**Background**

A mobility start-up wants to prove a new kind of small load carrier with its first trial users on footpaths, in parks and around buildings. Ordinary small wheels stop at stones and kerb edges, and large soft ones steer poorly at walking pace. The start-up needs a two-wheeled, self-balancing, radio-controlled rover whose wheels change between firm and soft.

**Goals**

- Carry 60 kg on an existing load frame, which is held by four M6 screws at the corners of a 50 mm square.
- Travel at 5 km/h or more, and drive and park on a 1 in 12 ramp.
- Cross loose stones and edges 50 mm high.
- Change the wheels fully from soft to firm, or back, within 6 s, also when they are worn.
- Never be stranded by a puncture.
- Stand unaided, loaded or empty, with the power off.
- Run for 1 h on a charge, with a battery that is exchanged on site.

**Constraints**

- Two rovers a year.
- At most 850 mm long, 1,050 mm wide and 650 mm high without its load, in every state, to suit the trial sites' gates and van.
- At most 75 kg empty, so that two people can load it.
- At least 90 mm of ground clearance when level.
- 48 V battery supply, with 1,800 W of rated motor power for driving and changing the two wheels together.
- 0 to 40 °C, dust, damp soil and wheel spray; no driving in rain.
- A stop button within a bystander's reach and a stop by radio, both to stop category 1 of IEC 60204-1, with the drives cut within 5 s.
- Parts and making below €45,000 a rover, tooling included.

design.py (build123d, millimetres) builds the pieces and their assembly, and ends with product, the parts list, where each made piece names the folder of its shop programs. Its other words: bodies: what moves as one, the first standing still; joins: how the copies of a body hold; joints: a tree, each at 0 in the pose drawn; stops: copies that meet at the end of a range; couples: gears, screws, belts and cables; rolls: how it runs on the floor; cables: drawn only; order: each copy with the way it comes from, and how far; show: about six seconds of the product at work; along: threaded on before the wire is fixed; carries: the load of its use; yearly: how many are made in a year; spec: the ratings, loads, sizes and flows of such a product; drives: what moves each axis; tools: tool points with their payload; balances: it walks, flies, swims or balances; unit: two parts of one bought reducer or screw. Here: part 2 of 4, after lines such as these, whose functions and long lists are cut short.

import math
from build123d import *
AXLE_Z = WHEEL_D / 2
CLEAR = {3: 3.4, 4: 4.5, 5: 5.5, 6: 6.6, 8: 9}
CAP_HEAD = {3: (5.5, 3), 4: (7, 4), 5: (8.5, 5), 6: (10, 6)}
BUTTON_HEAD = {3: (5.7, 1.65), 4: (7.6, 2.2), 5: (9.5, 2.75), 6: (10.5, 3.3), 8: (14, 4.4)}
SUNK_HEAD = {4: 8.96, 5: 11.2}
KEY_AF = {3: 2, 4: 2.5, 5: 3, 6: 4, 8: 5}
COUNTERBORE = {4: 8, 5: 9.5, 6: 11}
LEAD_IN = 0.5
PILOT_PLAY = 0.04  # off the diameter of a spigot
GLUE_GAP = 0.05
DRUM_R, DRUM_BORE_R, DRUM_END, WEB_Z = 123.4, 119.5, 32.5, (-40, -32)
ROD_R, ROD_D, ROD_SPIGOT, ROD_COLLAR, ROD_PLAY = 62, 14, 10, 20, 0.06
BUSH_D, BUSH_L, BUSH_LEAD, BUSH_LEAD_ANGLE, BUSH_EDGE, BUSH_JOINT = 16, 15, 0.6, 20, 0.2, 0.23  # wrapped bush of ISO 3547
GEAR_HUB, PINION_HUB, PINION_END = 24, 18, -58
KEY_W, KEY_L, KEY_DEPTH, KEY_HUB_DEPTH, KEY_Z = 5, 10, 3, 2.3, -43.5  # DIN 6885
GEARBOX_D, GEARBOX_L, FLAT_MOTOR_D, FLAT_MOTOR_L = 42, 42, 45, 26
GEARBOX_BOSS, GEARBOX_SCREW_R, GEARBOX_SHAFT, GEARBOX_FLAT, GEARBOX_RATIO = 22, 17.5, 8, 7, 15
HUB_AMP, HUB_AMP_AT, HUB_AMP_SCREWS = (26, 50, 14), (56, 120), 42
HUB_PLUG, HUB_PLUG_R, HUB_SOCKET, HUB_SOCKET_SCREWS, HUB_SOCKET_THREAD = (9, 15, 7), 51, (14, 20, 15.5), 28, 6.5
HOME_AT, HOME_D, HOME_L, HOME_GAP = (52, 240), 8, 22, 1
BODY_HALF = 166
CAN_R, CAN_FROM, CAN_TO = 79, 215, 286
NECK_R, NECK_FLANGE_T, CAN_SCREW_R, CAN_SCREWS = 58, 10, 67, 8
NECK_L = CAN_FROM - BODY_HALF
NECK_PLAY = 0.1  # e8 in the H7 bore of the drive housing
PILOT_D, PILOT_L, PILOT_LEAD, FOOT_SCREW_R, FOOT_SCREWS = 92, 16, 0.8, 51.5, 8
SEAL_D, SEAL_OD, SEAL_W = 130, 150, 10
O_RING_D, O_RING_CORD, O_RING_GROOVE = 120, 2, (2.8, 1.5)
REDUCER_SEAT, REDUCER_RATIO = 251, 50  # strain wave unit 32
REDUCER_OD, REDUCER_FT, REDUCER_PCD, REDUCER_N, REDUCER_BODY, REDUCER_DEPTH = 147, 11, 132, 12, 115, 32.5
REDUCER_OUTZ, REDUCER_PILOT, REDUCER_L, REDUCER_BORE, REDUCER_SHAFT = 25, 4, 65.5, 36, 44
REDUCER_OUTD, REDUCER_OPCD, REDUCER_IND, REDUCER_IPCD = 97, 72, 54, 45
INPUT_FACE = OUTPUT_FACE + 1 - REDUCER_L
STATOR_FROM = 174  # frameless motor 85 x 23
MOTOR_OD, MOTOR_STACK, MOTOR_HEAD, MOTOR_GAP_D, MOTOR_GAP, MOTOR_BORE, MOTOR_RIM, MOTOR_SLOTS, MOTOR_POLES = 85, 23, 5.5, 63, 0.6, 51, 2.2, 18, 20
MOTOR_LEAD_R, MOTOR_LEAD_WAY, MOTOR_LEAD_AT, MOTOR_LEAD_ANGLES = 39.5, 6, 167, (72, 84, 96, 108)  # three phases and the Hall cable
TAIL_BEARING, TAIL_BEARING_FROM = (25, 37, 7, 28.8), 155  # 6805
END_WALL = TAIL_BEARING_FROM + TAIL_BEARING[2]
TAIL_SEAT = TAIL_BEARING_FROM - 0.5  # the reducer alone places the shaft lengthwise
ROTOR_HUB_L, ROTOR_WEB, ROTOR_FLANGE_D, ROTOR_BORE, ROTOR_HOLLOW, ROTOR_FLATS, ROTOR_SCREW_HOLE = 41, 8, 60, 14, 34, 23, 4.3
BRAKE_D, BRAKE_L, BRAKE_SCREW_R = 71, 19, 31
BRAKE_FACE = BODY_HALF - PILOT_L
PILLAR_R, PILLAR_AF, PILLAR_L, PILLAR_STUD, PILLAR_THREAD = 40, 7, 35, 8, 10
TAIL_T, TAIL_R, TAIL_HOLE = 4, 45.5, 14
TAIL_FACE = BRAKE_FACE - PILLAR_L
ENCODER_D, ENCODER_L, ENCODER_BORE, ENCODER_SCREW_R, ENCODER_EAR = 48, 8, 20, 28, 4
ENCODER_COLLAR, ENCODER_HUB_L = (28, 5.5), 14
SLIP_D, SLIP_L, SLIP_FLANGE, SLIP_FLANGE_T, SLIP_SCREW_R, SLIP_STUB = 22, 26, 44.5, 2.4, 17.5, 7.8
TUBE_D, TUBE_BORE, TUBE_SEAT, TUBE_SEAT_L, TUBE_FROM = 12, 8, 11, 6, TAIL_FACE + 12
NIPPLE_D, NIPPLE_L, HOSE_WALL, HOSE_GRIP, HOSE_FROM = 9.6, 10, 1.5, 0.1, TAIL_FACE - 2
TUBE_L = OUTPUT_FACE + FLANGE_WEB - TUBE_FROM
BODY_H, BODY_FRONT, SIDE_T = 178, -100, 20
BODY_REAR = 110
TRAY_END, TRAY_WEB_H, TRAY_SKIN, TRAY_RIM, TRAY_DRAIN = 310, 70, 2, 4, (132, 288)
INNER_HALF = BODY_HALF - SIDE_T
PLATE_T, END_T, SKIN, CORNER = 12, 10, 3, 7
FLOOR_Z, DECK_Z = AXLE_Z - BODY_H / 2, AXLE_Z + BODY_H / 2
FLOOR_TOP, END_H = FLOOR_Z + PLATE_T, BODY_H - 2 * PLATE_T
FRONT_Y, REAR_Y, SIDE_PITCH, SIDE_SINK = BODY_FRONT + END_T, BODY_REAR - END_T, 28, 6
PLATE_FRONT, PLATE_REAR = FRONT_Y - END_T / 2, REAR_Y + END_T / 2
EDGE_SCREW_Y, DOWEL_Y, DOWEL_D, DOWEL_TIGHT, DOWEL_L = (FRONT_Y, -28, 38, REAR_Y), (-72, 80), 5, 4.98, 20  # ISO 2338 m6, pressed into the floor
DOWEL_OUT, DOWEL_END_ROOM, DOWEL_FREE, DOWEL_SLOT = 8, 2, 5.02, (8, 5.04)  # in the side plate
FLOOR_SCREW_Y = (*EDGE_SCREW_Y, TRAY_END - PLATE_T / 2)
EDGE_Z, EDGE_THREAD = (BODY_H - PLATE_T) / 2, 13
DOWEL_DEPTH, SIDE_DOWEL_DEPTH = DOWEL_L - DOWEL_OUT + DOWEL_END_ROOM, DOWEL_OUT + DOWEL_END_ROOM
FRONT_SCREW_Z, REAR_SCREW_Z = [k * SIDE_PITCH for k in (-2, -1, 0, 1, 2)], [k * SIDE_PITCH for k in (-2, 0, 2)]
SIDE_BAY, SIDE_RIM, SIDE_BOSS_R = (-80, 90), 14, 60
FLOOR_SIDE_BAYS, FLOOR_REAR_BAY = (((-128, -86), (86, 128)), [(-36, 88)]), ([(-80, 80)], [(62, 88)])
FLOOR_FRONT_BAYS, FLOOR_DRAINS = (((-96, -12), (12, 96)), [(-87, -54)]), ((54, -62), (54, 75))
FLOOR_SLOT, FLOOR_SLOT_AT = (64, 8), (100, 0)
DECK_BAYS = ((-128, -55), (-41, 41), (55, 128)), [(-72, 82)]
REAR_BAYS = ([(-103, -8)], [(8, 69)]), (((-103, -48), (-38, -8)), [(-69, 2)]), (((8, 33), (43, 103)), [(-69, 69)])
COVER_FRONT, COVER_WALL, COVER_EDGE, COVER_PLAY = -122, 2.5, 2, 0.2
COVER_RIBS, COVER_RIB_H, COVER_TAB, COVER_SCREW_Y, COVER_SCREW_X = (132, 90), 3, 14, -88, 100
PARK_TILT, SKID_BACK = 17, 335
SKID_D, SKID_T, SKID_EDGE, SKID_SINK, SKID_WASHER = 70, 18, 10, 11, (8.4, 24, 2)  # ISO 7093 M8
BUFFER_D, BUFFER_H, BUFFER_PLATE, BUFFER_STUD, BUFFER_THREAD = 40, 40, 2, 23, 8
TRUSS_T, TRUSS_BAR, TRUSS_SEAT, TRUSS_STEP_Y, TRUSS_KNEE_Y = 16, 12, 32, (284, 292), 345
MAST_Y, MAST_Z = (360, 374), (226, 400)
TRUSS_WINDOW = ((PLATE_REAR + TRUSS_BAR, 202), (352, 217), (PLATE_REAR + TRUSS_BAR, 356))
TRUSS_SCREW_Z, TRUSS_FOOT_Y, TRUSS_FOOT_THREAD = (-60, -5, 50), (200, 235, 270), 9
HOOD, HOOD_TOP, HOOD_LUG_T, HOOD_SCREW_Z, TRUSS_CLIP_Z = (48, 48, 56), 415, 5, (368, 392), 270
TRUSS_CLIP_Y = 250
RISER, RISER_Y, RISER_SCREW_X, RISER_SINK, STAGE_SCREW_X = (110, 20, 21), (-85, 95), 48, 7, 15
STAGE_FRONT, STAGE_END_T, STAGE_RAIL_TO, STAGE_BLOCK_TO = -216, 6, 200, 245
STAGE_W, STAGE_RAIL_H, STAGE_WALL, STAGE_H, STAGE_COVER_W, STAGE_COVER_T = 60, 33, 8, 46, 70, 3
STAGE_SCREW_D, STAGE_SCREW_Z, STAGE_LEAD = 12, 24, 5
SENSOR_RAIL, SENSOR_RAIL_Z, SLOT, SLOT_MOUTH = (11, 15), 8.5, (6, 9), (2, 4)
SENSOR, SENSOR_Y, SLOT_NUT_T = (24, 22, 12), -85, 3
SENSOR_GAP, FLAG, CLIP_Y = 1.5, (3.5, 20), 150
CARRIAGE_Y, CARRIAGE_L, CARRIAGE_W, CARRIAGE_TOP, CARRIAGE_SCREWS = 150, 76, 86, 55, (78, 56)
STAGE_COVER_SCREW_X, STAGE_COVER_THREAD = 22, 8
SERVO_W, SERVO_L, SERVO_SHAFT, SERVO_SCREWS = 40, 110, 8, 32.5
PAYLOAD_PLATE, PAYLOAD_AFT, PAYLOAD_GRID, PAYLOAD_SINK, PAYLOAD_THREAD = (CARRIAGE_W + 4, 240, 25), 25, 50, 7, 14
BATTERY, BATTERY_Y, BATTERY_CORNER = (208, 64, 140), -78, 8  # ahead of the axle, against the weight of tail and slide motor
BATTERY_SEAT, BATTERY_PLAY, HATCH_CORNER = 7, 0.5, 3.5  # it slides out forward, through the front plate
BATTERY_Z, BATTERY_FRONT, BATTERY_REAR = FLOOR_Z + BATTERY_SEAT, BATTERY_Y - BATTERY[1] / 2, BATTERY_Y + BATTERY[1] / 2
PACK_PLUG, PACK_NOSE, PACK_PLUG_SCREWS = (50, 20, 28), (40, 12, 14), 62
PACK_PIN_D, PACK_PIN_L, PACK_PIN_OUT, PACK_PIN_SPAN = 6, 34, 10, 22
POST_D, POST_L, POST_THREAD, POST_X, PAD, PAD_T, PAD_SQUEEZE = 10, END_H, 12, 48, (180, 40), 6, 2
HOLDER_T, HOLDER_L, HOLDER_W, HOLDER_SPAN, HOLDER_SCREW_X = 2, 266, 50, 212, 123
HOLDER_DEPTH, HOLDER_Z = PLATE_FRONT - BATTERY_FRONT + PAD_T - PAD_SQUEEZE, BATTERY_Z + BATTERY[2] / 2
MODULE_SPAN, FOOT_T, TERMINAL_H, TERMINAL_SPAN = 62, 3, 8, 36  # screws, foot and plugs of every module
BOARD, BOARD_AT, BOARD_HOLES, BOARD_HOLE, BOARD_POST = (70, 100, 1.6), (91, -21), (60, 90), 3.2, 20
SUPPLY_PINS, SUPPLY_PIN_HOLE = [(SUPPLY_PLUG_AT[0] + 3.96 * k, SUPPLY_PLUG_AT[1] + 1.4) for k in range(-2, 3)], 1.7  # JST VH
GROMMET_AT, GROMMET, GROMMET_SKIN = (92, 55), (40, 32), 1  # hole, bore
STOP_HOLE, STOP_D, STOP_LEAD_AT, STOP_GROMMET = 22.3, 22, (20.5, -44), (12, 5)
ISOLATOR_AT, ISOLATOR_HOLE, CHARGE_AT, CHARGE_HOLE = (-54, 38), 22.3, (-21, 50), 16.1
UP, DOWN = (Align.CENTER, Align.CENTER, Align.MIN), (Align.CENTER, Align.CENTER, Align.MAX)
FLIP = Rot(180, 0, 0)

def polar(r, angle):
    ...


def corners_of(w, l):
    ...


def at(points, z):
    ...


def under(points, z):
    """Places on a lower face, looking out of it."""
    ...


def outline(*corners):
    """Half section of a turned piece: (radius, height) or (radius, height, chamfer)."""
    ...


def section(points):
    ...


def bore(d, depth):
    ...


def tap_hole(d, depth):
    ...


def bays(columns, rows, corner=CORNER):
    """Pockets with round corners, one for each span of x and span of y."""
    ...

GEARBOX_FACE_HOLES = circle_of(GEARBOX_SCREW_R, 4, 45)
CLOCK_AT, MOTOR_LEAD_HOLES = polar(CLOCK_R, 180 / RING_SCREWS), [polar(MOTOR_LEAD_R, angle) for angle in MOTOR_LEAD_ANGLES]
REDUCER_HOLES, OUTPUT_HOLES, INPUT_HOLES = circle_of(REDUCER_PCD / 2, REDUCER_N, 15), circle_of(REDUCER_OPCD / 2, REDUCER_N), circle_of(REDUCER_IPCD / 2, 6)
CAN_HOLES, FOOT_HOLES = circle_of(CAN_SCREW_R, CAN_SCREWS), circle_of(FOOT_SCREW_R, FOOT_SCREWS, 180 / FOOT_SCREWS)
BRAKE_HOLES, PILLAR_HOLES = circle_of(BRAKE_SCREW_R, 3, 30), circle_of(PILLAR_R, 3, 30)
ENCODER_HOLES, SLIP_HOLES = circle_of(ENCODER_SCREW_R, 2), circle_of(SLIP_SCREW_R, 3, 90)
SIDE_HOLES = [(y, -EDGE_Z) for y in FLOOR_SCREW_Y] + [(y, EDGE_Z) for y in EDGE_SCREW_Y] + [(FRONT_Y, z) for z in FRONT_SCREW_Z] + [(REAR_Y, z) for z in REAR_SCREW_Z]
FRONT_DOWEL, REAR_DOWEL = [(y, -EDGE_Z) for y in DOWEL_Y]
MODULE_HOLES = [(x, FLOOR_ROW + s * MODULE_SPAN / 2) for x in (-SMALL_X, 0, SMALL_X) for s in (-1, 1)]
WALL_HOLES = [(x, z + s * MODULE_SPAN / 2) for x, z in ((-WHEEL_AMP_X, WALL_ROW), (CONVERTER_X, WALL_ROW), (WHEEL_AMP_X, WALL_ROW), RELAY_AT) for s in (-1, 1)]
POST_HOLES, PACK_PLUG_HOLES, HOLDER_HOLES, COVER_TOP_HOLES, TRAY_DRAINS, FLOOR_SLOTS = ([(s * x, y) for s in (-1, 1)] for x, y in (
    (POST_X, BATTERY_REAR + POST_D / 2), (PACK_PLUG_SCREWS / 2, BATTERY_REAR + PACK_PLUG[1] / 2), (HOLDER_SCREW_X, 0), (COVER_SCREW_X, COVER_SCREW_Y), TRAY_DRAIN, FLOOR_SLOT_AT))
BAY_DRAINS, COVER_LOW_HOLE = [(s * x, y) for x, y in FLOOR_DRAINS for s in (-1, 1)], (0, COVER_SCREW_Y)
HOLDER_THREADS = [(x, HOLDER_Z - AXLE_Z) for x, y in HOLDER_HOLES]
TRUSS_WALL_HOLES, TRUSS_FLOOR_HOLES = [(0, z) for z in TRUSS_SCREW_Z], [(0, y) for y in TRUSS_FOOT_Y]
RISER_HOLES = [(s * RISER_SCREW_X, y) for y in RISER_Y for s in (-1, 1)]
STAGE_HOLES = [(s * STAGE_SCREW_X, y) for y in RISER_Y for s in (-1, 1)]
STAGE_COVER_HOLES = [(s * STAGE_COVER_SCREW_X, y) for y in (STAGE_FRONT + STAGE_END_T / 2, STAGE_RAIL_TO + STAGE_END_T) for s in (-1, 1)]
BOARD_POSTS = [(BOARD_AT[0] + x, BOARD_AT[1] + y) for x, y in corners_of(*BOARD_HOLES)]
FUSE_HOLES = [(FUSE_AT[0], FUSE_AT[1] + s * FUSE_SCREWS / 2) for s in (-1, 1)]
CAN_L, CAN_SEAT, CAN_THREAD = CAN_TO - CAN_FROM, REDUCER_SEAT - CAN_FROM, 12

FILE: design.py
MOTOR_ROOM_R, O_RING_R = MOTOR_OD / 2 - MOTOR_RIM + 1, (O_RING_D + O_RING_CORD) / 2
MOTOR_HOUSING = outline((TAIL_BEARING[1] / 2 - 2, -PILOT_L), ((PILOT_D - PILOT_PLAY) / 2, -PILOT_L, 1), ((PILOT_D - PILOT_PLAY) / 2, 0), (NECK_R, 0, LEAD_IN),
                        (NECK_R, NECK_L - NECK_FLANGE_T), (CAN_R, NECK_L - NECK_FLANGE_T, 1), (CAN_R, NECK_L, LEAD_IN), ((REDUCER_BODY - NECK_PLAY) / 2, NECK_L),
                        ((REDUCER_BODY - NECK_PLAY) / 2, NECK_L + 3, LEAD_IN), ((MOTOR_OD + GLUE_GAP) / 2, NECK_L + 3, 1), ((MOTOR_OD + GLUE_GAP) / 2, STATOR_FROM - BODY_HALF),
                        (MOTOR_ROOM_R, STATOR_FROM - BODY_HALF), (MOTOR_ROOM_R, END_WALL - BODY_HALF), (TAIL_BEARING[1] / 2 + 0.015, END_WALL - BODY_HALF, LEAD_IN),
                        (TAIL_BEARING[1] / 2 + 0.015, TAIL_SEAT - BODY_HALF), (TAIL_BEARING[1] / 2 - 2, TAIL_SEAT - BODY_HALF))


def make_motor_housing():
    with BuildPart() as housing:
        revolve(section(MOTOR_HOUSING), Axis.Z)
        with BuildSketch(Plane.XY.offset(NECK_L)):
            Circle(O_RING_R + O_RING_GROOVE[0] / 2)
            Circle(O_RING_R - O_RING_GROOVE[0] / 2, mode=Mode.SUBTRACT)
        extrude(amount=-O_RING_GROOVE[1], mode=Mode.SUBTRACT)
        with Locations(*at(CAN_HOLES, NECK_L)):
            bore(CLEAR[6], NECK_FLANGE_T)
        with Locations(*under(FOOT_HOLES, 0)):
            tap_hole(6, CAN_THREAD)
        with Locations(*under(BRAKE_HOLES, -PILOT_L)):
            bore(4, END_WALL - BRAKE_FACE)
        with Locations(*under(PILLAR_HOLES, -PILOT_L)):
            tap_hole(4, PILLAR_STUD + 0.5)
        with Locations(*under(MOTOR_LEAD_HOLES, -PILOT_L)):
            bore(MOTOR_LEAD_WAY, MOTOR_LEAD_AT - BRAKE_FACE)
    return housing.part


SHAFT_END, SHAFT_STEP, MAGNET_END, ROTOR_PILOT = TAIL_FACE + 1 - INPUT_FACE, TAIL_FACE + ENCODER_HUB_L - INPUT_FACE, STATOR_FROM + MOTOR_STACK + 2 - INPUT_FACE, 3
FLATS_TO = BRAKE_FACE - INPUT_FACE
ROTOR_SHAFT = outline((ROTOR_BORE / 2, SHAFT_END), (ENCODER_BORE / 2, SHAFT_END, LEAD_IN), (ENCODER_BORE / 2, SHAFT_STEP), (TAIL_BEARING[0] / 2 - 0.03, SHAFT_STEP, LEAD_IN),
                      (TAIL_BEARING[0] / 2 - 0.03, FLATS_TO + 3), (TAIL_BEARING[0] / 2 + 0.005, FLATS_TO + 4), (TAIL_BEARING[0] / 2 + 0.005, END_WALL - INPUT_FACE), (TAIL_BEARING[3] / 2 - 0.4, END_WALL - INPUT_FACE),
                      (TAIL_BEARING[3] / 2 - 0.4, -ROTOR_HUB_L), ((MOTOR_BORE - PILOT_PLAY) / 2, -ROTOR_HUB_L, 0.3), ((MOTOR_BORE - PILOT_PLAY) / 2, MAGNET_END),
                      (ROTOR_FLANGE_D / 2, MAGNET_END, LEAD_IN), (ROTOR_FLANGE_D / 2, ROTOR_PILOT, LEAD_IN), (REDUCER_IND / 2 + 0.01, ROTOR_PILOT, LEAD_IN), (REDUCER_IND / 2 + 0.01, 0),
                      (ROTOR_HOLLOW / 2, 0), (ROTOR_HOLLOW / 2, ROTOR_WEB - ROTOR_HUB_L), (ROTOR_BORE / 2, ROTOR_WEB - ROTOR_HUB_L))


def make_rotor_shaft():
    with BuildPart() as shaft:
        revolve(section(ROTOR_SHAFT), Axis.Z)
        with Locations(*at(INPUT_HOLES, 0)):
            bore(ROTOR_SCREW_HOLE, ROTOR_HUB_L)
        with Locations(*[(s * (ROTOR_FLATS / 2 + 2), 0, FLATS_TO) for s in (-1, 1)]):  # flats for the brake's hub
            Box(4, TAIL_BEARING[0], FLATS_TO - SHAFT_STEP, align=DOWN, mode=Mode.SUBTRACT)
    return shaft.part


CABLE_TUBE = outline((TUBE_BORE / 2, 0), (NIPPLE_D / 2, 0, 0.3), (NIPPLE_D / 2, NIPPLE_L), (TUBE_D / 2, NIPPLE_L, LEAD_IN), (TUBE_D / 2, TUBE_L - TUBE_SEAT_L),
                     (TUBE_SEAT / 2 + 0.025, TUBE_L - TUBE_SEAT_L), (TUBE_SEAT / 2 + 0.025, TUBE_L, 0.3), (TUBE_BORE / 2, TUBE_L, LEAD_IN))


def make_cable_tube():
    """Turns with the wheel, keeps the hub's cable off the rotor and drives the slip ring through a soft hose."""
    with BuildPart() as tube:
        revolve(section(CABLE_TUBE), Axis.Z)
    return tube.part


def make_tail_plate():
    with BuildPart() as plate:
        Cylinder(TAIL_R, TAIL_T, align=UP)
        for points, d in (([(0, 0)], TAIL_HOLE), (PILLAR_HOLES, CLEAR[4]), (ENCODER_HOLES + SLIP_HOLES, 3)):
            with Locations(*at(points, TAIL_T)):
                bore(d, TAIL_T)
    return plate.part


# ================================================================ Body

def side_outline():
    low, web = -BODY_H / 2, TRAY_WEB_H - BODY_H / 2
    with BuildSketch() as sketch:
        Polygon((BODY_FRONT, low), (TRAY_END, low), (TRAY_END, low + PLATE_T), (BODY_REAR, web), (BODY_REAR, -low), (BODY_FRONT, -low), align=None)
        fillet(sketch.vertices().sort_by_distance((BODY_REAR, web))[0], CORNER)
    return sketch.sketch


def side_pockets():
    """Leaves a rim, a boss round the drive and ribs between them; along the tray, a rail and a thin web."""
    high, rail = BODY_H / 2 - SIDE_RIM, PLATE_T - BODY_H / 2
    with BuildSketch() as pockets:
        with Locations((SIDE_BOSS_R / 2, 0)):
            Rectangle(SIDE_BAY[1] - SIDE_BOSS_R / 2, 2 * high, align=(Align.MIN, Align.CENTER))
        with Locations((SIDE_BAY[0], 0)):
            Rectangle(-SIDE_BAY[0] - SIDE_BOSS_R / 2, 2 * high, align=(Align.MIN, Align.CENTER))
        Circle(SIDE_BOSS_R, mode=Mode.SUBTRACT)
        fillet(pockets.vertices(), CORNER)
        add(bays([(BODY_REAR, TRAY_END + 2 * CORNER)], [(rail, rail + TRAY_WEB_H + CORNER)]))
    return pockets.sketch


def make_right_side_plate():
    """x to the rear from the axle, the outer face on top. The floor's front dowel places it in a reamed hole, and the rear one clocks it in a slot."""
    with BuildPart() as plate:
        extrude(side_outline(), amount=SIDE_T)
        extrude(side_pockets(), amount=SIDE_T - SKIN, mode=Mode.SUBTRACT)
        for points, d in (([(0, 0)], PILOT_D), (FOOT_HOLES, CLEAR[6]), (SIDE_HOLES, CLEAR[5])):
            with Locations(*at(points, SIDE_T)):
                bore(d, SIDE_T)
        with Locations(*at(SIDE_HOLES, SIDE_T)):
            bore(COUNTERBORE[5], SIDE_SINK)
        with Locations((0, 0, SIDE_T)):
            Cone(PILOT_D / 2, PILOT_D / 2 + PILOT_LEAD, PILOT_LEAD, align=DOWN, mode=Mode.SUBTRACT)
        with BuildSketch():
            with Locations(FRONT_DOWEL):
                Circle(DOWEL_FREE / 2)
            with Locations(REAR_DOWEL):
                SlotOverall(*DOWEL_SLOT)
        extrude(amount=SIDE_DOWEL_DEPTH, mode=Mode.SUBTRACT)
        chamfer(plate.edges(Select.LAST).group_by(Axis.Z)[0], LEAD_IN)
    return plate.part


def make_left_side_plate():
    with BuildPart() as plate:
        add(make_right_side_plate())
        mirror(about=Plane.XZ, mode=Mode.REPLACE)
    return plate.part


def on_edges(stations, z):
    """Places on both side edges of a plate, looking out of them."""
    return [Location((s * INNER_HALF, y, z), (0, s * 90, 0)) for s in (-1, 1) for y in stations]


def floor_pockets():
    with BuildSketch() as pockets:
        for spans in (FLOOR_FRONT_BAYS, FLOOR_SIDE_BAYS, FLOOR_REAR_BAY):
            add(bays(*spans))
    return pockets.sketch


def battery_channel():
    wide = BATTERY[0] / 2 + BATTERY_PLAY
    return bays([(-wide, wide)], [(PLATE_FRONT - 2 * CORNER, BATTERY_REAR + BATTERY_PLAY)])


def floor_slots():
    """They drain and air the side bays."""
    with BuildSketch() as slots:
        with Locations(*FLOOR_SLOTS):
            SlotOverall(*FLOOR_SLOT, rotation=90)
    return slots.sketch


def tray_pocket():
    return bays([(TRAY_RIM - INNER_HALF, INNER_HALF - TRAY_RIM)], [(PLATE_REAR, TRAY_END - PLATE_T)])


def make_floor_plate():
    with BuildPart() as plate:
        with Locations((0, PLATE_FRONT)):
            Box(2 * INNER_HALF, TRAY_END - PLATE_FRONT, PLATE_T, align=(Align.CENTER, Align.MIN, Align.MIN))
        for pockets, skin in ((battery_channel(), BATTERY_SEAT), (floor_pockets(), SKIN), (tray_pocket(), TRAY_SKIN), (floor_slots(), 0)):
            with BuildSketch(Plane.XY.offset(skin)):
                add(pockets)
            extrude(amount=PLATE_T, mode=Mode.SUBTRACT)
        for points, d in ((MODULE_HOLES + PACK_PLUG_HOLES + [COVER_LOW_HOLE], 4), (POST_HOLES + BAY_DRAINS + TRAY_DRAINS + TRUSS_FLOOR_HOLES, CLEAR[5])):
            with Locations(*at(points, PLATE_T)):
                bore(d, PLATE_T)
        with Locations(*on_edges(FLOOR_SCREW_Y, PLATE_T / 2)):
            tap_hole(5, EDGE_THREAD)
        with Locations(*on_edges(DOWEL_Y, PLATE_T / 2)):
            bore(DOWEL_TIGHT, DOWEL_DEPTH)
            Cone(DOWEL_TIGHT / 2, DOWEL_TIGHT / 2 + LEAD_IN, LEAD_IN, align=DOWN, mode=Mode.SUBTRACT)
    return plate.part


SKID_PLACE = Pos(0, 0, AXLE_Z) * Rot(PARK_TILT, 0, 0) * Pos(0, SKID_BACK, -AXLE_Z)
BUFFER_PLACE = SKID_PLACE * Pos(0, 0, SKID_T + BUFFER_H) * FLIP
TRUSS_PLACE = Location(Plane((-TRUSS_T / 2, 0, 0), x_dir=(0, 1, 0), z_dir=(1, 0, 0)))
MAST_MIDDLE, TRUSS_SOLE = sum(MAST_Y) / 2, FLOOR_Z + TRAY_SKIN
HOOD_HOLES, TRUSS_CLIP_HOLES = [(MAST_MIDDLE, z) for z in HOOD_SCREW_Z], [(MAST_MIDDLE, TRUSS_CLIP_Z), (TRUSS_CLIP_Y, FLOOR_TOP)]
TRUSS_EDGE_THREADS = ([(Location((PLATE_REAR, AXLE_Z + z, TRUSS_T / 2), (0, -90, 0)), 6, TRUSS_BAR) for z in TRUSS_SCREW_Z]
                      + [(Location((y, TRUSS_SOLE, TRUSS_T / 2), (90, 0, 0)), 5, TRUSS_FOOT_THREAD) for y in TRUSS_FOOT_Y]
                      + [(TRUSS_PLACE.inverse() * BUFFER_PLACE, 8, BUFFER_STUD + 2)])  # place, size, depth


def truss_outline():
    seat = [tuple((BUFFER_PLACE * Pos(0, s * TRUSS_SEAT / 2)).position)[1:] for s in (1, -1)]
    hollows = [(TRUSS_STEP_Y[1], FLOOR_TOP), (TRUSS_KNEE_Y, FLOOR_TOP), (MAST_Y[1], MAST_Z[0]), (MAST_Y[0], MAST_Z[0])]
    with BuildSketch() as sketch:
        Polygon((PLATE_REAR, TRUSS_SOLE), (TRUSS_STEP_Y[0], TRUSS_SOLE), *hollows[:2], *seat, hollows[2], (MAST_Y[1], MAST_Z[1]), (MAST_Y[0], MAST_Z[1]), hollows[3],
                (PLATE_REAR + TRUSS_BAR, DECK_Z), (PLATE_REAR, DECK_Z), align=None)
        fillet([sketch.vertices().sort_by_distance(corner)[0] for corner in hollows], CORNER)
    return sketch.sketch


def truss_window():
    with BuildSketch() as sketch:
        Polygon(*TRUSS_WINDOW, align=None)
        fillet(sketch.vertices(), CORNER)
    return sketch.sketch


def make_tail_truss():
    """x to the rear from the axle, y up from the floor. Its upper bar bears on the deck's edge and its lower one pulls on the tray;
    a laden fall, 4 kN on the skid, stresses them to 50 MPa."""
    with BuildPart() as truss:
        extrude(truss_outline(), amount=TRUSS_T)
        extrude(truss_window(), amount=TRUSS_T, mode=Mode.SUBTRACT)
        for points, d in ((HOOD_HOLES, 5), (TRUSS_CLIP_HOLES, 3)):
            with Locations(*at(points, TRUSS_T)):
                bore(d, TRUSS_T)
        for place, d, depth in TRUSS_EDGE_THREADS:
            with Locations(place):
                tap_hole(d, depth)
    return truss.part


SKID = outline((CLEAR[8] / 2, SKID_SINK), (SKID_WASHER[1] / 2 + 0.5, SKID_SINK), (SKID_WASHER[1] / 2 + 0.5, 0, LEAD_IN), (SKID_D / 2, 0, SKID_EDGE), (SKID_D / 2, SKID_T, 1),
               (CLEAR[8] / 2, SKID_T))


def make_skid():
    """A shoe under a rubber buffer. The rover parks on it, and when it is empty it trails it, to push against on soil and slopes."""
    with BuildPart() as skid:
        revolve(section(SKID), Axis.Z)
    return skid.part


def make_stop_hood():
    """Holds the stop button upright behind slide motor and load, where a hand strikes it from above; open below. Its top lies on z = 0."""
    wide, long, high = HOOD
    with BuildPart() as hood:
        with BuildSketch():
            RectangleRounded(wide, long, 2 * SKIN)
        extrude(amount=-high)
        fillet(hood.edges().group_by(Axis.Z)[-1], 2)
        with Locations((TRUSS_T / 2, -long / 2, -high)):  # the lug on the mast
            Box(HOOD_LUG_T, MAST_Y[1] - MAST_Y[0], MAST_Z[1] - HOOD_TOP + high, align=(Align.MIN, Align.MAX, Align.MIN))
        with BuildSketch(Plane.XY.offset(-SKIN)):
            RectangleRounded(wide - 2 * SKIN, long - 2 * SKIN, SKIN)
        extrude(amount=-high, mode=Mode.SUBTRACT)
        bore(STOP_HOLE, SKIN)
        with Locations(*[Location((TRUSS_T / 2 + HOOD_LUG_T, y - MAST_Y[1] - long / 2, z - HOOD_TOP), (0, 90, 0)) for y, z in HOOD_HOLES]):
            bore(CLEAR[5], HOOD_LUG_T)
    return hood.part

def make_deck_plate():
    with BuildPart() as plate:
        with Locations((0, PLATE_FRONT)):
            Box(2 * INNER_HALF, PLATE_REAR - PLATE_FRONT, PLATE_T, align=(Align.CENTER, Align.MIN, Align.MIN))
        extrude(bays(*DECK_BAYS), amount=PLATE_T - SKIN, mode=Mode.SUBTRACT)
        for points, d in ((RISER_HOLES, 6), (BOARD_POSTS, CLEAR[3]), (POST_HOLES, CLEAR[5]), (FUSE_HOLES + COVER_TOP_HOLES, 4), ([GROMMET_AT], GROMMET[0])):
            with Locations(*at(points, PLATE_T)):
                bore(d, PLATE_T)
        with Locations(*on_edges(EDGE_SCREW_Y, PLATE_T / 2)):
            tap_hole(5, EDGE_THREAD)
    return plate.part


REAR_OPENINGS = ((ISOLATOR_AT, ISOLATOR_HOLE), (CHARGE_AT, CHARGE_HOLE), (STOP_LEAD_AT, STOP_GROMMET[0]))


def front_outline():
    wide = BATTERY[0] / 2 + BATTERY_PLAY
    with BuildSketch() as sketch:
        Rectangle(2 * INNER_HALF, END_H)
        add(bays([(-wide, wide)], [(-BODY_H, BATTERY_Z + BATTERY[2] + BATTERY_PLAY - AXLE_Z)], HATCH_CORNER), mode=Mode.SUBTRACT)
    return sketch.sketch


def make_front_plate():
    """A portal under the front riser. With the battery drawn out of it, a hand reaches every plug and fuse in the body."""
    with BuildPart() as plate:
        extrude(front_outline(), amount=END_T)
        with Locations(*at(HOLDER_THREADS, END_T)):
            bore(5, END_T)
        with Locations(*on_edges(FRONT_SCREW_Z, END_T / 2)):
            tap_hole(5, EDGE_THREAD)
    return plate.part


def make_rear_plate():
    """Its flat face, on top here, looks into the body and cools the wheel amplifiers."""
    with BuildPart() as plate:
        Box(2 * INNER_HALF, END_H, END_T, align=UP)
        for spans in REAR_BAYS:
            extrude(bays(*spans), amount=END_T - SKIN, mode=Mode.SUBTRACT)
        for points, d in ((WALL_HOLES, 4), (TRUSS_WALL_HOLES, CLEAR[6]), *[([p], d) for p, d in REAR_OPENINGS]):
            with Locations(*at(points, END_T)):
                bore(d, END_T)
        with Locations(*on_edges(REAR_SCREW_Z, END_T / 2)):
            tap_hole(5, EDGE_THREAD)
    return plate.part


def make_front_cover():
    """The hatch of the battery: one tab lies under the floor and two on the deck."""
    depth, wide = PLATE_FRONT - COVER_FRONT, 2 * (INNER_HALF - COVER_PLAY)
    with BuildPart() as cover:
        with BuildSketch():
            RectangleRounded(wide, BODY_H, COVER_EDGE + 1)
        extrude(amount=depth)
        fillet(cover.faces().sort_by(Axis.Z)[-1].edges(), COVER_EDGE)
        with BuildSketch():
            RectangleRounded(wide - 2 * COVER_WALL, BODY_H - 2 * COVER_WALL, 1)
        extrude(amount=depth - COVER_WALL, mode=Mode.SUBTRACT)
        with Locations((0, 0, depth - COVER_WALL)):  # ribs
            with GridLocations(COVER_RIBS[0], 0, 2, 1):
                Box(2, BODY_H - COVER_WALL, COVER_RIB_H, align=DOWN)
            with GridLocations(0, COVER_RIBS[1], 1, 2):
                Box(wide - COVER_WALL, 2, COVER_RIB_H, align=DOWN)
        for (x, y), s in [(hole, 1) for hole in COVER_TOP_HOLES] + [(COVER_LOW_HOLE, -1)]:
            with BuildSketch(Plane((x, s * BODY_H / 2, PLATE_FRONT - y), x_dir=(0, 0, 1), z_dir=(0, s, 0))):
                SlotCenterPoint((COVER_TAB / 2, 0), (0, 0), COVER_TAB)
                Circle(CLEAR[4] / 2, mode=Mode.SUBTRACT)
            extrude(amount=COVER_WALL)
    return cover.part


RISER_FOOT_HOLES, RISER_STAGE_HOLES = [(s * RISER_SCREW_X, 0) for s in (-1, 1)], [(s * STAGE_SCREW_X, 0) for s in (-1, 1)]


def make_stage_riser():
    with BuildPart() as riser:
        Box(*RISER, align=UP)
        with Locations(*at(RISER_FOOT_HOLES, RISER[2])):
            bore(CLEAR[6], RISER[2])
            bore(COUNTERBORE[6], RISER_SINK)
        with Locations(*under(RISER_STAGE_HOLES, 0)):
            bore(CLEAR[5], RISER[2])
            bore(COUNTERBORE[5], RISER_SINK)
    return riser.part


def payload_outline():
    with BuildSketch() as sketch:
        with Locations((0, PAYLOAD_AFT)):
            RectangleRounded(*PAYLOAD_PLATE[:2], 4)
    return sketch.sketch


def make_payload_plate():
    with BuildPart() as plate:
        extrude(payload_outline(), amount=PAYLOAD_PLATE[2])
        with Locations(*at(corners_of(PAYLOAD_GRID, PAYLOAD_GRID), PAYLOAD_PLATE[2])):
            tap_hole(6, PAYLOAD_THREAD)
        with Locations(*at(corners_of(*CARRIAGE_SCREWS), PAYLOAD_PLATE[2])):
            bore(CLEAR[4], PAYLOAD_PLATE[2])
            bore(COUNTERBORE[4], PAYLOAD_SINK)
    return plate.part


BATTERY_POST = outline((0, 0), (POST_D / 2, 0, LEAD_IN), (POST_D / 2, POST_L, LEAD_IN), (0, POST_L))


def make_battery_post():
    """Stands between floor and deck, as the battery's rear stop."""
    with BuildPart() as post:
        revolve(section(BATTERY_POST), Axis.Z)
        with Locations(Pos(0, 0, POST_L), FLIP):
            tap_hole(5, POST_THREAD)
    return post.part


def make_battery_clamp():
    """A hat-shaped strap across the battery's front; its feet stand on z = 0."""
    half, crown = HOLDER_SPAN / 2, HOLDER_DEPTH + HOLDER_T
    right = [(half, HOLDER_DEPTH), (half, 0), (HOLDER_L / 2, 0), (HOLDER_L / 2, HOLDER_T), (half + HOLDER_T, HOLDER_T), (half + HOLDER_T, crown)]
    with BuildPart() as clamp:
        with BuildSketch(Plane.XZ) as hat:
            Polygon(*right, *[(-x, z) for x, z in right[::-1]], align=None)
            for corners, radius in (((right[0], right[4]), HOLDER_T), ((right[1], right[5]), 2 * HOLDER_T)):
                fillet([hat.vertices().sort_by_distance((s * x, z))[0] for x, z in corners for s in (-1, 1)], radius)
        extrude(amount=HOLDER_W / 2, both=True)
        with Locations(*at(HOLDER_HOLES, HOLDER_T)):
            bore(CLEAR[5], HOLDER_T)
    return clamp.part


def make_battery_pad():
    with BuildPart() as pad:
        with BuildSketch():
            RectangleRounded(*PAD, 5)
        extrude(amount=PAD_T)
    return pad.part


def make_control_board():
    with BuildPart() as board:
        with BuildSketch():
            Rectangle(*BOARD[:2])
            with Locations(*corners_of(*BOARD_HOLES)):
                Circle(BOARD_HOLE / 2, mode=Mode.SUBTRACT)
            with Locations(*SUPPLY_PINS):
                Circle(SUPPLY_PIN_HOLE / 2, mode=Mode.SUBTRACT)
        extrude(amount=BOARD[2])
    return board.part


# ================================================================ Bought: fasteners, bearings, seals

def socket(af, z, depth):
    with BuildSketch(Plane.XY.offset(z - depth)) as hexagon:
        RegularPolygon(af / 2, 6, major_radius=False)
    return hexagon.sketch


def make_screw(d, length, head="cap"):
    """ISO 4762, ISO 7380 ("button") or ISO 10642 ("sunk")."""
    shank = [(0, -length), (d / 2, -length, 0.1 * d)]
    if head == "cap":
        across, top = CAP_HEAD[d]
        shape = [(d / 2, 0), (across / 2, 0), (across / 2, top, 0.08 * d)]
    elif head == "button":
        across, top = BUTTON_HEAD[d]
        shape = [(d / 2, 0), (across / 2, 0), (across / 2, 0.15 * top), (0.4 * across, 0.65 * top), (0.25 * across, top)]
    else:
        top, shape = 0, [(d / 2, (d - SUNK_HEAD[d]) / 2), (SUNK_HEAD[d] / 2, 0)]
    deep = 0.5 * d if head == "cap" else 0.36 * d
    with BuildPart() as screw:
        revolve(section(outline(*shank, *shape, (0, top))), Axis.Z)
        extrude(socket(KEY_AF[d] + (0.2 * d if head == "cap" else 0), top, deep), amount=deep, mode=Mode.SUBTRACT)
    return screw.part


def make_set_screw(d, length):
    with BuildPart() as screw:
        revolve(section(outline((0, -length), (d / 2, -length, 0.12 * d), (d / 2, 0), (0, 0))), Axis.Z)
        extrude(socket(d / 2, 0, d / 2), amount=d / 2, mode=Mode.SUBTRACT)
    return screw.part


def make_sleeve(inside, outside, length):
    """Washer, bush or ring nut."""
    with BuildPart() as sleeve:
        Cylinder(outside / 2, length, align=UP)
        Cylinder(inside / 2, length, align=UP, mode=Mode.SUBTRACT)
    return sleeve.part


def make_guide_bush():
    """Steel strip, lined with bronze and PTFE. Its joint faces the rim, out of the way of the wheel's torque."""
    lead = BUSH_LEAD * math.tan(math.radians(BUSH_LEAD_ANGLE))
    with BuildPart() as bush:
        Cylinder(BUSH_D / 2, BUSH_L, align=UP)
        chamfer(bush.edges().filter_by(GeomType.CIRCLE), BUSH_LEAD, lead, reference=bush.faces().filter_by(GeomType.CYLINDER)[0])
        Cylinder(ROD_D / 2, BUSH_L, align=UP, mode=Mode.SUBTRACT)
        chamfer(bush.edges().filter_by(GeomType.CIRCLE).group_by(SortBy.RADIUS)[0], BUSH_EDGE)
        with Locations((0, -BUSH_D / 2)):
            Box(BUSH_JOINT, BUSH_D, BUSH_L, align=UP, mode=Mode.SUBTRACT)
    return bush.part


def make_bearing_ring(size, outer):
    inside, outside, wide, ring = size
    low, high = (ring / 2 + 0.2, outside / 2) if outer else (inside / 2, ring / 2)
    with BuildPart() as race:
        revolve(section(outline((low, 0, 0.3), (high, 0, 0.3), (high, wide, 0.3), (low, wide, 0.3))), Axis.Z)
    return race.part


def make_hexagon(thread, af, length):
    """Nut or standoff."""
    with BuildPart() as nut:
        extrude(socket(af, length, length), amount=length)
        Cylinder(thread / 2, length, align=UP, mode=Mode.SUBTRACT)
    return nut.part


def make_tail_pillar():
    with BuildPart() as pillar:
        extrude(socket(PILLAR_AF, PILLAR_L, PILLAR_L), amount=PILLAR_L)
        Cylinder(2, PILLAR_STUD, align=DOWN)
        with Locations((0, 0, PILLAR_L)):
            bore(4, PILLAR_THREAD)
    return pillar.part


def make_dowel(d, length):
    with BuildPart() as dowel:
        Cylinder(d / 2, length, align=UP)
        chamfer(dowel.edges().filter_by(GeomType.CIRCLE), 0.1 * d)
    return dowel.part


def make_key():
    with BuildPart() as key:
        with BuildSketch(Plane.YZ):
            SlotOverall(KEY_L, KEY_W, rotation=90)
        extrude(amount=KEY_W)
    return key.part


def make_o_ring(inside, cord):
    with BuildPart() as ring:
        Torus((inside + cord) / 2, cord / 2)
    return ring.part


def make_shaft_seal():
    r, room = SEAL_D / 2, (SEAL_OD - SEAL_D) / 2
    shape = [(0.93, 0), (1, 0.1), (1, 0.9), (0.93, 1), (0.76, 1), (0.72, 0.95), (0.72, 0.28), (0.3, 0.28), (0.25, 0.42), (0.4, 0.6), (0.4, 0.75), (0.3, 0.95), (0.23, 0.95), (0, 0.72), (0.2, 0.28),
             (0.2, 0.2), (0, 0.1), (0, 0.04), (0.22, 0)]  # the last lip keeps out dust
    with BuildPart() as seal:
        revolve(section([(r + a * room, b * SEAL_W) for a, b in shape]), Axis.Z)
    return seal.part


def make_grommet(hole, inside, ways=()):
    """With ways, it is a blind one whose skin is pierced for each cable."""
    r, lip = hole / 2, hole / 2 + min(1.5, hole / 10)
    with BuildPart() as grommet:
        revolve(section(outline((inside / 2, -SKIN - 2, 0.6), (lip, -SKIN - 2, 0.6), (lip, -SKIN), (r, -SKIN), (r, 0), (lip, 0), (lip, 2, 0.6), (inside / 2, 2))), Axis.Z)
        if ways:
            with BuildSketch(Plane.XY.offset(2)):
                Circle(inside / 2)
                for x, y, d in ways:
                    with Locations((x, y)):
                        Circle(d / 2, mode=Mode.SUBTRACT)
            extrude(amount=-GROMMET_SKIN)
    return grommet.part


def make_slip_ring_hose():
    """As it sits, on the slip ring's stub and on the cable tube's nipple."""
    stub, nipple, step = SLIP_STUB / 2 - HOSE_GRIP, NIPPLE_D / 2 - HOSE_GRIP, TUBE_FROM - HOSE_FROM
    inside = [(stub, 0), (stub, step - 4), (nipple, step), (nipple, step + NIPPLE_L)]
    with BuildPart() as hose:
        revolve(section([(r + HOSE_WALL, z) for r, z in inside] + inside[::-1]), Axis.Z)
    return hose.part


BUFFER_BUSH_R = 6.2


def make_buffer_stud_plate():
    with BuildPart() as plate:
        Cylinder(BUFFER_D / 2 - 0.3, BUFFER_PLATE, align=UP)
        Cylinder(4, BUFFER_STUD, align=DOWN)
        chamfer(plate.edges().group_by(Axis.Z)[0], 1)
    return plate.part


def make_buffer_rubber():
    with BuildPart() as rubber:
        with Locations((0, 0, BUFFER_H / 2)):
            Cylinder(BUFFER_D / 2, BUFFER_H - 2 * BUFFER_PLATE)
        with Locations((0, 0, BUFFER_H)):
            bore(2 * BUFFER_BUSH_R, BUFFER_THREAD + 1)
    return rubber.part


def make_buffer_nut_plate():
    with BuildPart() as plate:
        with Locations((0, 0, BUFFER_H)):
            Cylinder(BUFFER_D / 2 - 0.3, BUFFER_PLATE, align=DOWN)
            Cylinder(BUFFER_BUSH_R, BUFFER_THREAD + 1, align=DOWN)
            bore(8, BUFFER_THREAD)
    return plate.part


CLIP_D, CLIP_W, CLIP_T, CLIP_BEND, CLIP_HOLE, CLIP_SCREW_X, CLIP_END, CLIP_GAP = 5, 10, 1.2, 1, CLEAR[3], 10.5, 15.5, 0.2


def make_cable_clip():
    loop, bend = (CLIP_D + CLIP_T) / 2, CLIP_BEND + CLIP_T / 2
    middle, upper = loop + CLIP_T / 2, 1.5 * CLIP_T + CLIP_GAP
    fall = math.degrees(math.asin((middle - upper - bend) / (loop + bend)))
    knee = polar(loop + bend, fall)[0]
    with BuildPart() as band:
        with BuildLine(Plane.XZ) as path:
            Line((CLIP_END, CLIP_T / 2), (0, CLIP_T / 2))
            CenterArc((0, middle), loop, -90, -270 - fall)
            CenterArc((knee, upper + bend), bend, 180 - fall, 90 + fall)
            Line((knee, upper), (CLIP_END, upper))
        with BuildSketch(Plane(origin=(CLIP_END, 0, CLIP_T / 2), x_dir=(0, 1, 0), z_dir=(-1, 0, 0))):
            Rectangle(CLIP_W, CLIP_T)
        sweep(path=path.line)
        with Locations((CLIP_SCREW_X, 0)):
            Cylinder(CLIP_HOLE / 2, CLIP_W, mode=Mode.SUBTRACT)
        fillet(band.edges().filter_by(Axis.Z).group_by(Axis.X)[-1], 0.4 * CLIP_W)
    return band.part


# ================================================================ Bought: wheel drive

def make_reducer_housing():
    with BuildPart() as case:
        with Locations((0, 0, -REDUCER_DEPTH)):
            Cylinder(REDUCER_BODY / 2, REDUCER_DEPTH + REDUCER_OUTZ - REDUCER_PILOT, align=UP)
        chamfer(case.edges().filter_by(GeomType.CIRCLE), 0.8)
        Cylinder(REDUCER_OD / 2, REDUCER_FT, align=UP)
        with Locations(*at(REDUCER_HOLES, REDUCER_FT)):
            bore(CLEAR[5], REDUCER_FT)
        with Locations((0, 0, 2)):  # the output turns in here, on its crossed rollers
            Cylinder(REDUCER_OUTD / 2 + 0.45, REDUCER_OUTZ, align=UP, mode=Mode.SUBTRACT)
        Hole(REDUCER_SHAFT / 2 + 0.45)
    return case.part


def make_reducer_output():
    with BuildPart() as disc:
        with Locations((0, 0, 2.3)):
            Cylinder(REDUCER_OUTD / 2, REDUCER_OUTZ - 2.3, align=UP)
        chamfer(disc.edges().filter_by(GeomType.CIRCLE), LEAD_IN)
        with Locations(*at(OUTPUT_HOLES, REDUCER_OUTZ)):
            bore(5, 7.5)
        Hole(REDUCER_SHAFT / 2 + 0.45)
    return disc.part


def make_reducer_input():
    low = INPUT_FACE - REDUCER_SEAT
    with BuildPart() as shaft:
        with Locations((0, 0, low)):
            Cylinder(REDUCER_SHAFT / 2, REDUCER_L, align=UP)
            Cylinder(REDUCER_IND / 2, -REDUCER_DEPTH - 0.4 - low, align=UP)
        Hole(REDUCER_BORE / 2)
        chamfer(shaft.faces().sort_by(Axis.Z)[0].outer_wire().edges(), LEAD_IN)
        with Locations(*under(INPUT_HOLES, low)):
            bore(4, 4.5)
    return shaft.part


def make_motor_stack():
    with BuildPart() as stack:
        Cylinder(MOTOR_OD / 2, MOTOR_STACK, align=UP)
        chamfer(stack.edges().filter_by(GeomType.CIRCLE), 0.4)
        Cylinder(MOTOR_GAP_D / 2, MOTOR_STACK, align=UP, mode=Mode.SUBTRACT)
        with PolarLocations(MOTOR_GAP_D / 2, MOTOR_SLOTS):
            Box(2.4, 1.2, MOTOR_STACK, align=UP, mode=Mode.SUBTRACT)  # slot mouths between the teeth
    return stack.part


def make_motor_windings():
    outer, inner = MOTOR_OD / 2 - MOTOR_RIM, MOTOR_GAP_D / 2 + 1.3
    with BuildPart() as windings:
        for z in (-MOTOR_HEAD, MOTOR_STACK):
            revolve(section(outline((inner, z, 1), (outer, z, 1), (outer, z + MOTOR_HEAD, 1), (inner, z + MOTOR_HEAD, 1))), Axis.Z)
        for z in (-MOTOR_HEAD, MOTOR_STACK + MOTOR_HEAD):
            with Locations((0, 0, z)):
                with PolarLocations((outer + inner) / 2, MOTOR_SLOTS):
                    Box(outer - inner + 2, 1, MOTOR_HEAD, mode=Mode.SUBTRACT)  # between the coils
    return windings.part


def make_motor_hall_board():
    with BuildPart() as board:
        with Locations((0, 0, -MOTOR_HEAD)):
            Cylinder(MOTOR_OD / 2 - MOTOR_RIM, STATOR_FROM - MOTOR_HEAD - MOTOR_LEAD_AT, align=DOWN)
            bore(MOTOR_GAP_D + 1, MOTOR_HEAD)
            Box(MOTOR_OD, MOTOR_OD, MOTOR_HEAD, align=(Align.CENTER, Align.MAX, Align.MAX), mode=Mode.SUBTRACT)
    return board.part


def make_motor_rotor():
    outer = MOTOR_GAP_D / 2 - MOTOR_GAP
    with BuildPart() as rotor:
        with Locations((0, 0, MOTOR_STACK / 2)):
            Cylinder(outer, MOTOR_STACK + 4)
            Cylinder(MOTOR_BORE / 2, MOTOR_STACK + 4, mode=Mode.SUBTRACT)
            chamfer(rotor.edges().filter_by(GeomType.CIRCLE), LEAD_IN)
            with PolarLocations(outer, MOTOR_POLES):
                Box(5, 0.5, MOTOR_STACK + 4, mode=Mode.SUBTRACT)  # between the magnets
    return rotor.part


BRAKE_DISC_Z, BRAKE_DISC_R, BRAKE_HUB_R, BRAKE_GAP = (2.5, 6.5), 24, 15, 0.25


def make_brake_body():
    """Friction plate on z = 0, a distance ring round the disc, then armature and coil."""
    with BuildPart() as body:
        Cylinder(BRAKE_D / 2, BRAKE_L, align=UP)
        chamfer(body.edges().group_by(Axis.Z)[-1], 0.8)
        with Locations((0, 0, BRAKE_DISC_Z[1] + BRAKE_GAP)):
            bore(2 * BRAKE_DISC_R + 2, BRAKE_DISC_Z[1] - BRAKE_DISC_Z[0] + 2 * BRAKE_GAP)
        with Locations(*at(BRAKE_HOLES, BRAKE_L)):
            bore(CLEAR[4], BRAKE_L)
        Hole(BRAKE_HUB_R + 0.5)
    return body.part


def make_brake_rotor():
    with BuildPart() as rotor:
        with Locations((0, 0, BRAKE_DISC_Z[0])):
            Cylinder(BRAKE_DISC_R, BRAKE_DISC_Z[1] - BRAKE_DISC_Z[0], align=UP)
            Cylinder(BRAKE_HUB_R, 12, align=UP)
        with BuildSketch():
            Circle(TAIL_BEARING[0] / 2)
            Rectangle(ROTOR_FLATS + 0.06, BRAKE_D, mode=Mode.INTERSECT)
        extrude(amount=BRAKE_L, mode=Mode.SUBTRACT)
    return rotor.part


def make_encoder_case():
    with BuildPart() as case:
        Cylinder(ENCODER_D / 2, ENCODER_L, align=UP)
        with BuildSketch():
            SlotCenterToCenter(2 * ENCODER_SCREW_R, 8)
            with Locations(*ENCODER_HOLES):
                Circle(CLEAR[3] / 2, mode=Mode.SUBTRACT)
        extrude(amount=ENCODER_EAR)
        Hole(ENCODER_BORE / 2 + 3.3)
        with Locations((0, 0, ENCODER_L / 2)):
            Cylinder(ENCODER_D / 2 - 2, 2.6, mode=Mode.SUBTRACT)
    return case.part


ENCODER_SET_SCREW = Location((0, ENCODER_COLLAR[0] / 2, ENCODER_HUB_L - ENCODER_COLLAR[1] / 2), (-90, 0, 0))


def make_encoder_disc():
    """Its collar lies against the shaft's shoulder, outside the case, where the set screw can be reached."""
    with BuildPart() as disc:
        with Locations((0, 0, ENCODER_L / 2)):
            Cylinder(ENCODER_D / 2 - 3, 2)
        with Locations((0, 0, ENCODER_HUB_L)):
            Cylinder(ENCODER_BORE / 2 + 3, ENCODER_HUB_L - 2, align=DOWN)
            Cylinder(ENCODER_COLLAR[0] / 2, ENCODER_COLLAR[1], align=DOWN)
        Hole(ENCODER_BORE / 2 + 0.02)
        with Locations(ENCODER_SET_SCREW):
            bore(3, ENCODER_COLLAR[0] / 2)
    return disc.part


def make_slip_ring_case():
    with BuildPart() as case:
        Cylinder(SLIP_FLANGE / 2, SLIP_FLANGE_T, align=DOWN)
        Cylinder(SLIP_D / 2, SLIP_L, align=DOWN)
        with Locations(*SLIP_HOLES):
            bore(CLEAR[3], SLIP_FLANGE_T)
        bore(SLIP_STUB + 0.2, SLIP_L - 4)
    return case.part


def make_slip_ring_rotor():
    with BuildPart() as rotor:
        with Locations((0, 0, 5 - SLIP_L)):
            Cylinder(SLIP_STUB / 2, SLIP_L + 5, align=UP)
    return rotor.part


# ================================================================ Bought: hub

def make_gear_motor():
    with BuildPart() as case:
        Cylinder(GEARBOX_D / 2, GEARBOX_L, align=UP)
        with Locations((0, 0, GEARBOX_L)):
            Cylinder(FLAT_MOTOR_D / 2, FLAT_MOTOR_L, align=UP)
        Cylinder(GEARBOX_BOSS / 2, 2.5, align=DOWN)
        chamfer(case.edges().group_by(Axis.Z)[-1] + case.edges().group_by(Axis.Z)[0], LEAD_IN)
        with Locations(*under(GEARBOX_FACE_HOLES, 0)):
            bore(4, 8)
        with Locations((0, 0, 10)):
            bore(GEARBOX_SHAFT + 0.1, 13)
    return case.part


def make_gear_motor_shaft():
    end = PINION_END - WEB_Z[1]
    with BuildPart() as shaft:
        with Locations((0, 0, end)):
            Cylinder(GEARBOX_SHAFT / 2 - 0.01, 9.8 - end, align=UP)
        with Locations((GEARBOX_FLAT - GEARBOX_SHAFT / 2, 0, end)):
            Box(2, GEARBOX_SHAFT, 18, align=(Align.MIN, Align.CENTER, Align.MIN), mode=Mode.SUBTRACT)
    return shaft.part


def make_hub_amplifier():
    with BuildPart() as amplifier:
        with BuildSketch():
            RectangleRounded(*HUB_AMP[:2], 3)
            with GridLocations(0, HUB_AMP_SCREWS, 1, 2):
                Circle(CLEAR[3] / 2, mode=Mode.SUBTRACT)
        extrude(amount=FOOT_T)
        Box(HUB_AMP[0] - 2, HUB_AMP_SCREWS - 8, HUB_AMP[2], align=UP)
        with Locations((HUB_PLUG_R - HUB_AMP_AT[0], 0, HUB_AMP[2])):  # its plug finds the socket as the wheel goes on
            Box(*HUB_PLUG, align=UP)
        chamfer(amplifier.edges().group_by(Axis.Z)[-1], 1.5)
    return amplifier.part


def make_hub_socket():
    with BuildPart() as shell:
        with BuildSketch():
            SlotCenterToCenter(HUB_SOCKET_SCREWS, 8, rotation=90)
            with GridLocations(0, HUB_SOCKET_SCREWS, 1, 2):
                Circle(CLEAR[3] / 2, mode=Mode.SUBTRACT)
        extrude(amount=FOOT_T)
        Box(*HUB_SOCKET, align=UP)
        with Locations((0, 0, HUB_SOCKET[2])):
            Box(HUB_PLUG[0] + 0.4, HUB_PLUG[1] + 0.4, HUB_PLUG[2], align=DOWN, mode=Mode.SUBTRACT)
    return shell.part


def make_home_switch():
    with BuildPart() as switch:
        Cylinder(HOME_D / 2, HOME_L, align=DOWN)
        chamfer(switch.edges().filter_by(GeomType.CIRCLE), LEAD_IN)
    return switch.part


# ================================================================ Bought: payload slide, its foot on z = 0 and the axle at y = 0

ALONG_Y = (Align.CENTER, Align.MIN, Align.MIN)
STAGE_AXIS = Location((0, 0, STAGE_SCREW_Z), (-90, 0, 0))  # z along the screw, to the rear
COUPLING_R, COUPLING_Y = 10, (STAGE_RAIL_TO + 16, STAGE_BLOCK_TO - 9)
COUPLING_SCREW = Location((0, -COUPLING_R, COUPLING_Y[1] - 4), (90, 0, 0))


def make_stage_rail():
    """U rail with its end plate, bearing block, motor flange, cover strip and a sensor rail on each side."""
    start = STAGE_FRONT + STAGE_END_T
    with BuildPart() as rail:
        with Locations((0, STAGE_FRONT)):
            Box(STAGE_W, STAGE_BLOCK_TO - STAGE_FRONT, STAGE_H, align=ALONG_Y)
        with Locations((0, start, STAGE_WALL)):
            Box(STAGE_W - 2 * STAGE_WALL, STAGE_RAIL_TO - start, STAGE_H, align=ALONG_Y, mode=Mode.SUBTRACT)
        with Locations((0, start, STAGE_RAIL_H)):
            Box(STAGE_W, STAGE_RAIL_TO - start, STAGE_H, align=ALONG_Y, mode=Mode.SUBTRACT)
        with Locations((0, COUPLING_Y[0] - 2, STAGE_WALL)):
            Box(STAGE_W - 2 * STAGE_WALL, COUPLING_Y[1] - COUPLING_Y[0] + 4, STAGE_H, align=ALONG_Y, mode=Mode.SUBTRACT)
        with BuildSketch(Plane.XZ.offset(-STAGE_FRONT)) as cover:
            with Locations((0, STAGE_H + STAGE_COVER_T)):
                Rectangle(STAGE_COVER_W, 2 * STAGE_COVER_T + 1, align=(Align.CENTER, Align.MAX))
            chamfer(cover.vertices().group_by(Axis.Y)[-1], 2)
            with Locations((0, STAGE_H)):
                Rectangle(STAGE_COVER_W - 4, STAGE_H, align=(Align.CENTER, Align.MAX), mode=Mode.SUBTRACT)
        extrude(amount=STAGE_FRONT - STAGE_RAIL_TO - 12)
        with BuildSketch(Plane.XZ.offset(-STAGE_FRONT - 2)):
            for size, inset, mode in ((SENSOR_RAIL, 0, Mode.ADD), (SLOT_MOUTH, 0, Mode.SUBTRACT), (SLOT, SLOT_MOUTH[0], Mode.SUBTRACT)):
                with Locations((0, SENSOR_RAIL_Z)), GridLocations(STAGE_W + 2 * (SENSOR_RAIL[0] - inset) - size[0], 0, 2, 1):
                    Rectangle(*size, mode=mode)
        extrude(amount=STAGE_FRONT + 2 - STAGE_RAIL_TO)
        with Locations(STAGE_AXIS * Pos(0, 0, STAGE_BLOCK_TO)):
            bore(SERVO_SHAFT + 0.1, STAGE_BLOCK_TO - STAGE_FRONT)
            with Locations(*corners_of(SERVO_SCREWS, SERVO_SCREWS)):
                bore(4, 7)
        with Locations(*under(STAGE_HOLES, 0)):
            bore(5, STAGE_WALL)
        with Locations(*at(STAGE_COVER_HOLES, STAGE_H + STAGE_COVER_T)):
            bore(3, STAGE_COVER_THREAD + 1)
    return rail.part


def make_stage_screw():
    with BuildPart() as screw:
        with Locations((0, 0, STAGE_FRONT)):
            Cylinder(SERVO_SHAFT / 2, sum(COUPLING_Y) / 2 - 1 - STAGE_FRONT, align=UP)
        with Locations((0, 0, STAGE_FRONT)):
            Cylinder(STAGE_SCREW_D / 2 + 2, 1, align=DOWN)  # nut of the end bearing
        with Locations((0, 0, STAGE_FRONT + STAGE_END_T + 0.1)):
            Cylinder(STAGE_SCREW_D / 2, STAGE_RAIL_TO - STAGE_FRONT - STAGE_END_T - 0.2, align=UP)
        with Locations((0, 0, COUPLING_Y[0])):  # coupling
            Cylinder(COUPLING_R, COUPLING_Y[1] - COUPLING_Y[0], align=UP)
        with Locations((0, 0, COUPLING_Y[1])):
            bore(SERVO_SHAFT, 9)
        with Locations(COUPLING_SCREW):
            bore(4, COUPLING_R)
    return screw.part


def make_stage_carriage():
    """The block runs in the rail; its wings reach out under the cover strip and up beside it."""
    wing, flag = STAGE_RAIL_H + 1, SENSOR_RAIL_Z - SENSOR_RAIL[1] / 2 + SENSOR[1] + SENSOR_GAP
    with BuildPart() as carriage:
        with Locations((0, 0, STAGE_WALL + 0.05)):
            Box(STAGE_W - 2 * STAGE_WALL - 0.1, CARRIAGE_L, wing - STAGE_WALL, align=UP)
        with Locations((0, 0, wing)):
            Box(CARRIAGE_W, CARRIAGE_L, CARRIAGE_TOP - wing, align=UP)
        with Locations((0, 0, STAGE_H - STAGE_COVER_T - 2)):
            Box(STAGE_COVER_W + 1, CARRIAGE_L, CARRIAGE_TOP, align=UP, mode=Mode.SUBTRACT)
        with Locations(((CARRIAGE_W + FLAG[0]) / 2, 0, flag)):  # the home sensor's flag
            Box(*FLAG, wing + 6 - flag, align=UP)
        with Locations(STAGE_AXIS):
            Cylinder(STAGE_SCREW_D / 2 + 0.05, CARRIAGE_L, mode=Mode.SUBTRACT)
        with Locations(*at(corners_of(*CARRIAGE_SCREWS), CARRIAGE_TOP)):
            bore(4, 9)
    return carriage.part


def make_slide_motor():
    with BuildPart() as motor:
        with BuildSketch():
            RectangleRounded(SERVO_W, SERVO_W, 2)
            with Locations(*corners_of(SERVO_SCREWS, SERVO_SCREWS)):
                Circle(CLEAR[4] / 2, mode=Mode.SUBTRACT)
        extrude(amount=5)
        with BuildSketch(Plane.XY.offset(5)):
            Rectangle(SERVO_W, SERVO_W)
            with Locations(*corners_of(SERVO_W, SERVO_W)):
                RectangleRounded(17, 17, 4, mode=Mode.SUBTRACT)
        extrude(amount=SERVO_L - 5)
        Cylinder(SERVO_SHAFT / 2 + 0.05, 30, align=UP, mode=Mode.SUBTRACT)
    return motor.part


def make_slide_motor_shaft():
    out = STAGE_BLOCK_TO - COUPLING_Y[1] + 8
    with BuildPart() as shaft:
        with Locations((0, 0, -out)):
            Cylinder(SERVO_SHAFT / 2, out + 29.8, align=UP)
    return shaft.part


def make_slide_sensor():
    """Stands on the sensor rail's face at z = 0, with a tongue in the slot's mouth."""
    with BuildPart() as sensor:
        with Locations((0, -SENSOR_RAIL[1] / 2)):
            Box(*SENSOR, align=ALONG_Y)
        Box(SENSOR[0], SLOT_MOUTH[1] - 0.1, 1.5, align=DOWN)
        Hole(CLEAR[3] / 2)
    return sensor.part


def make_slot_nut():
    with BuildPart() as nut:
        Box(12, SLOT[1] - 0.4, SLOT_NUT_T, align=DOWN)
        bore(3, SLOT_NUT_T)
    return nut.part


# ================================================================ Bought: electrics

PACK_PINS = [Location((s * PACK_PIN_SPAN / 2, PACK_PIN_L - PACK_PIN_OUT - PACK_NOSE[1] - PACK_PLUG[1] / 2, PACK_PLUG[2] / 2), (90, 0, 0)) for s in (1, -1)]  # plus, minus
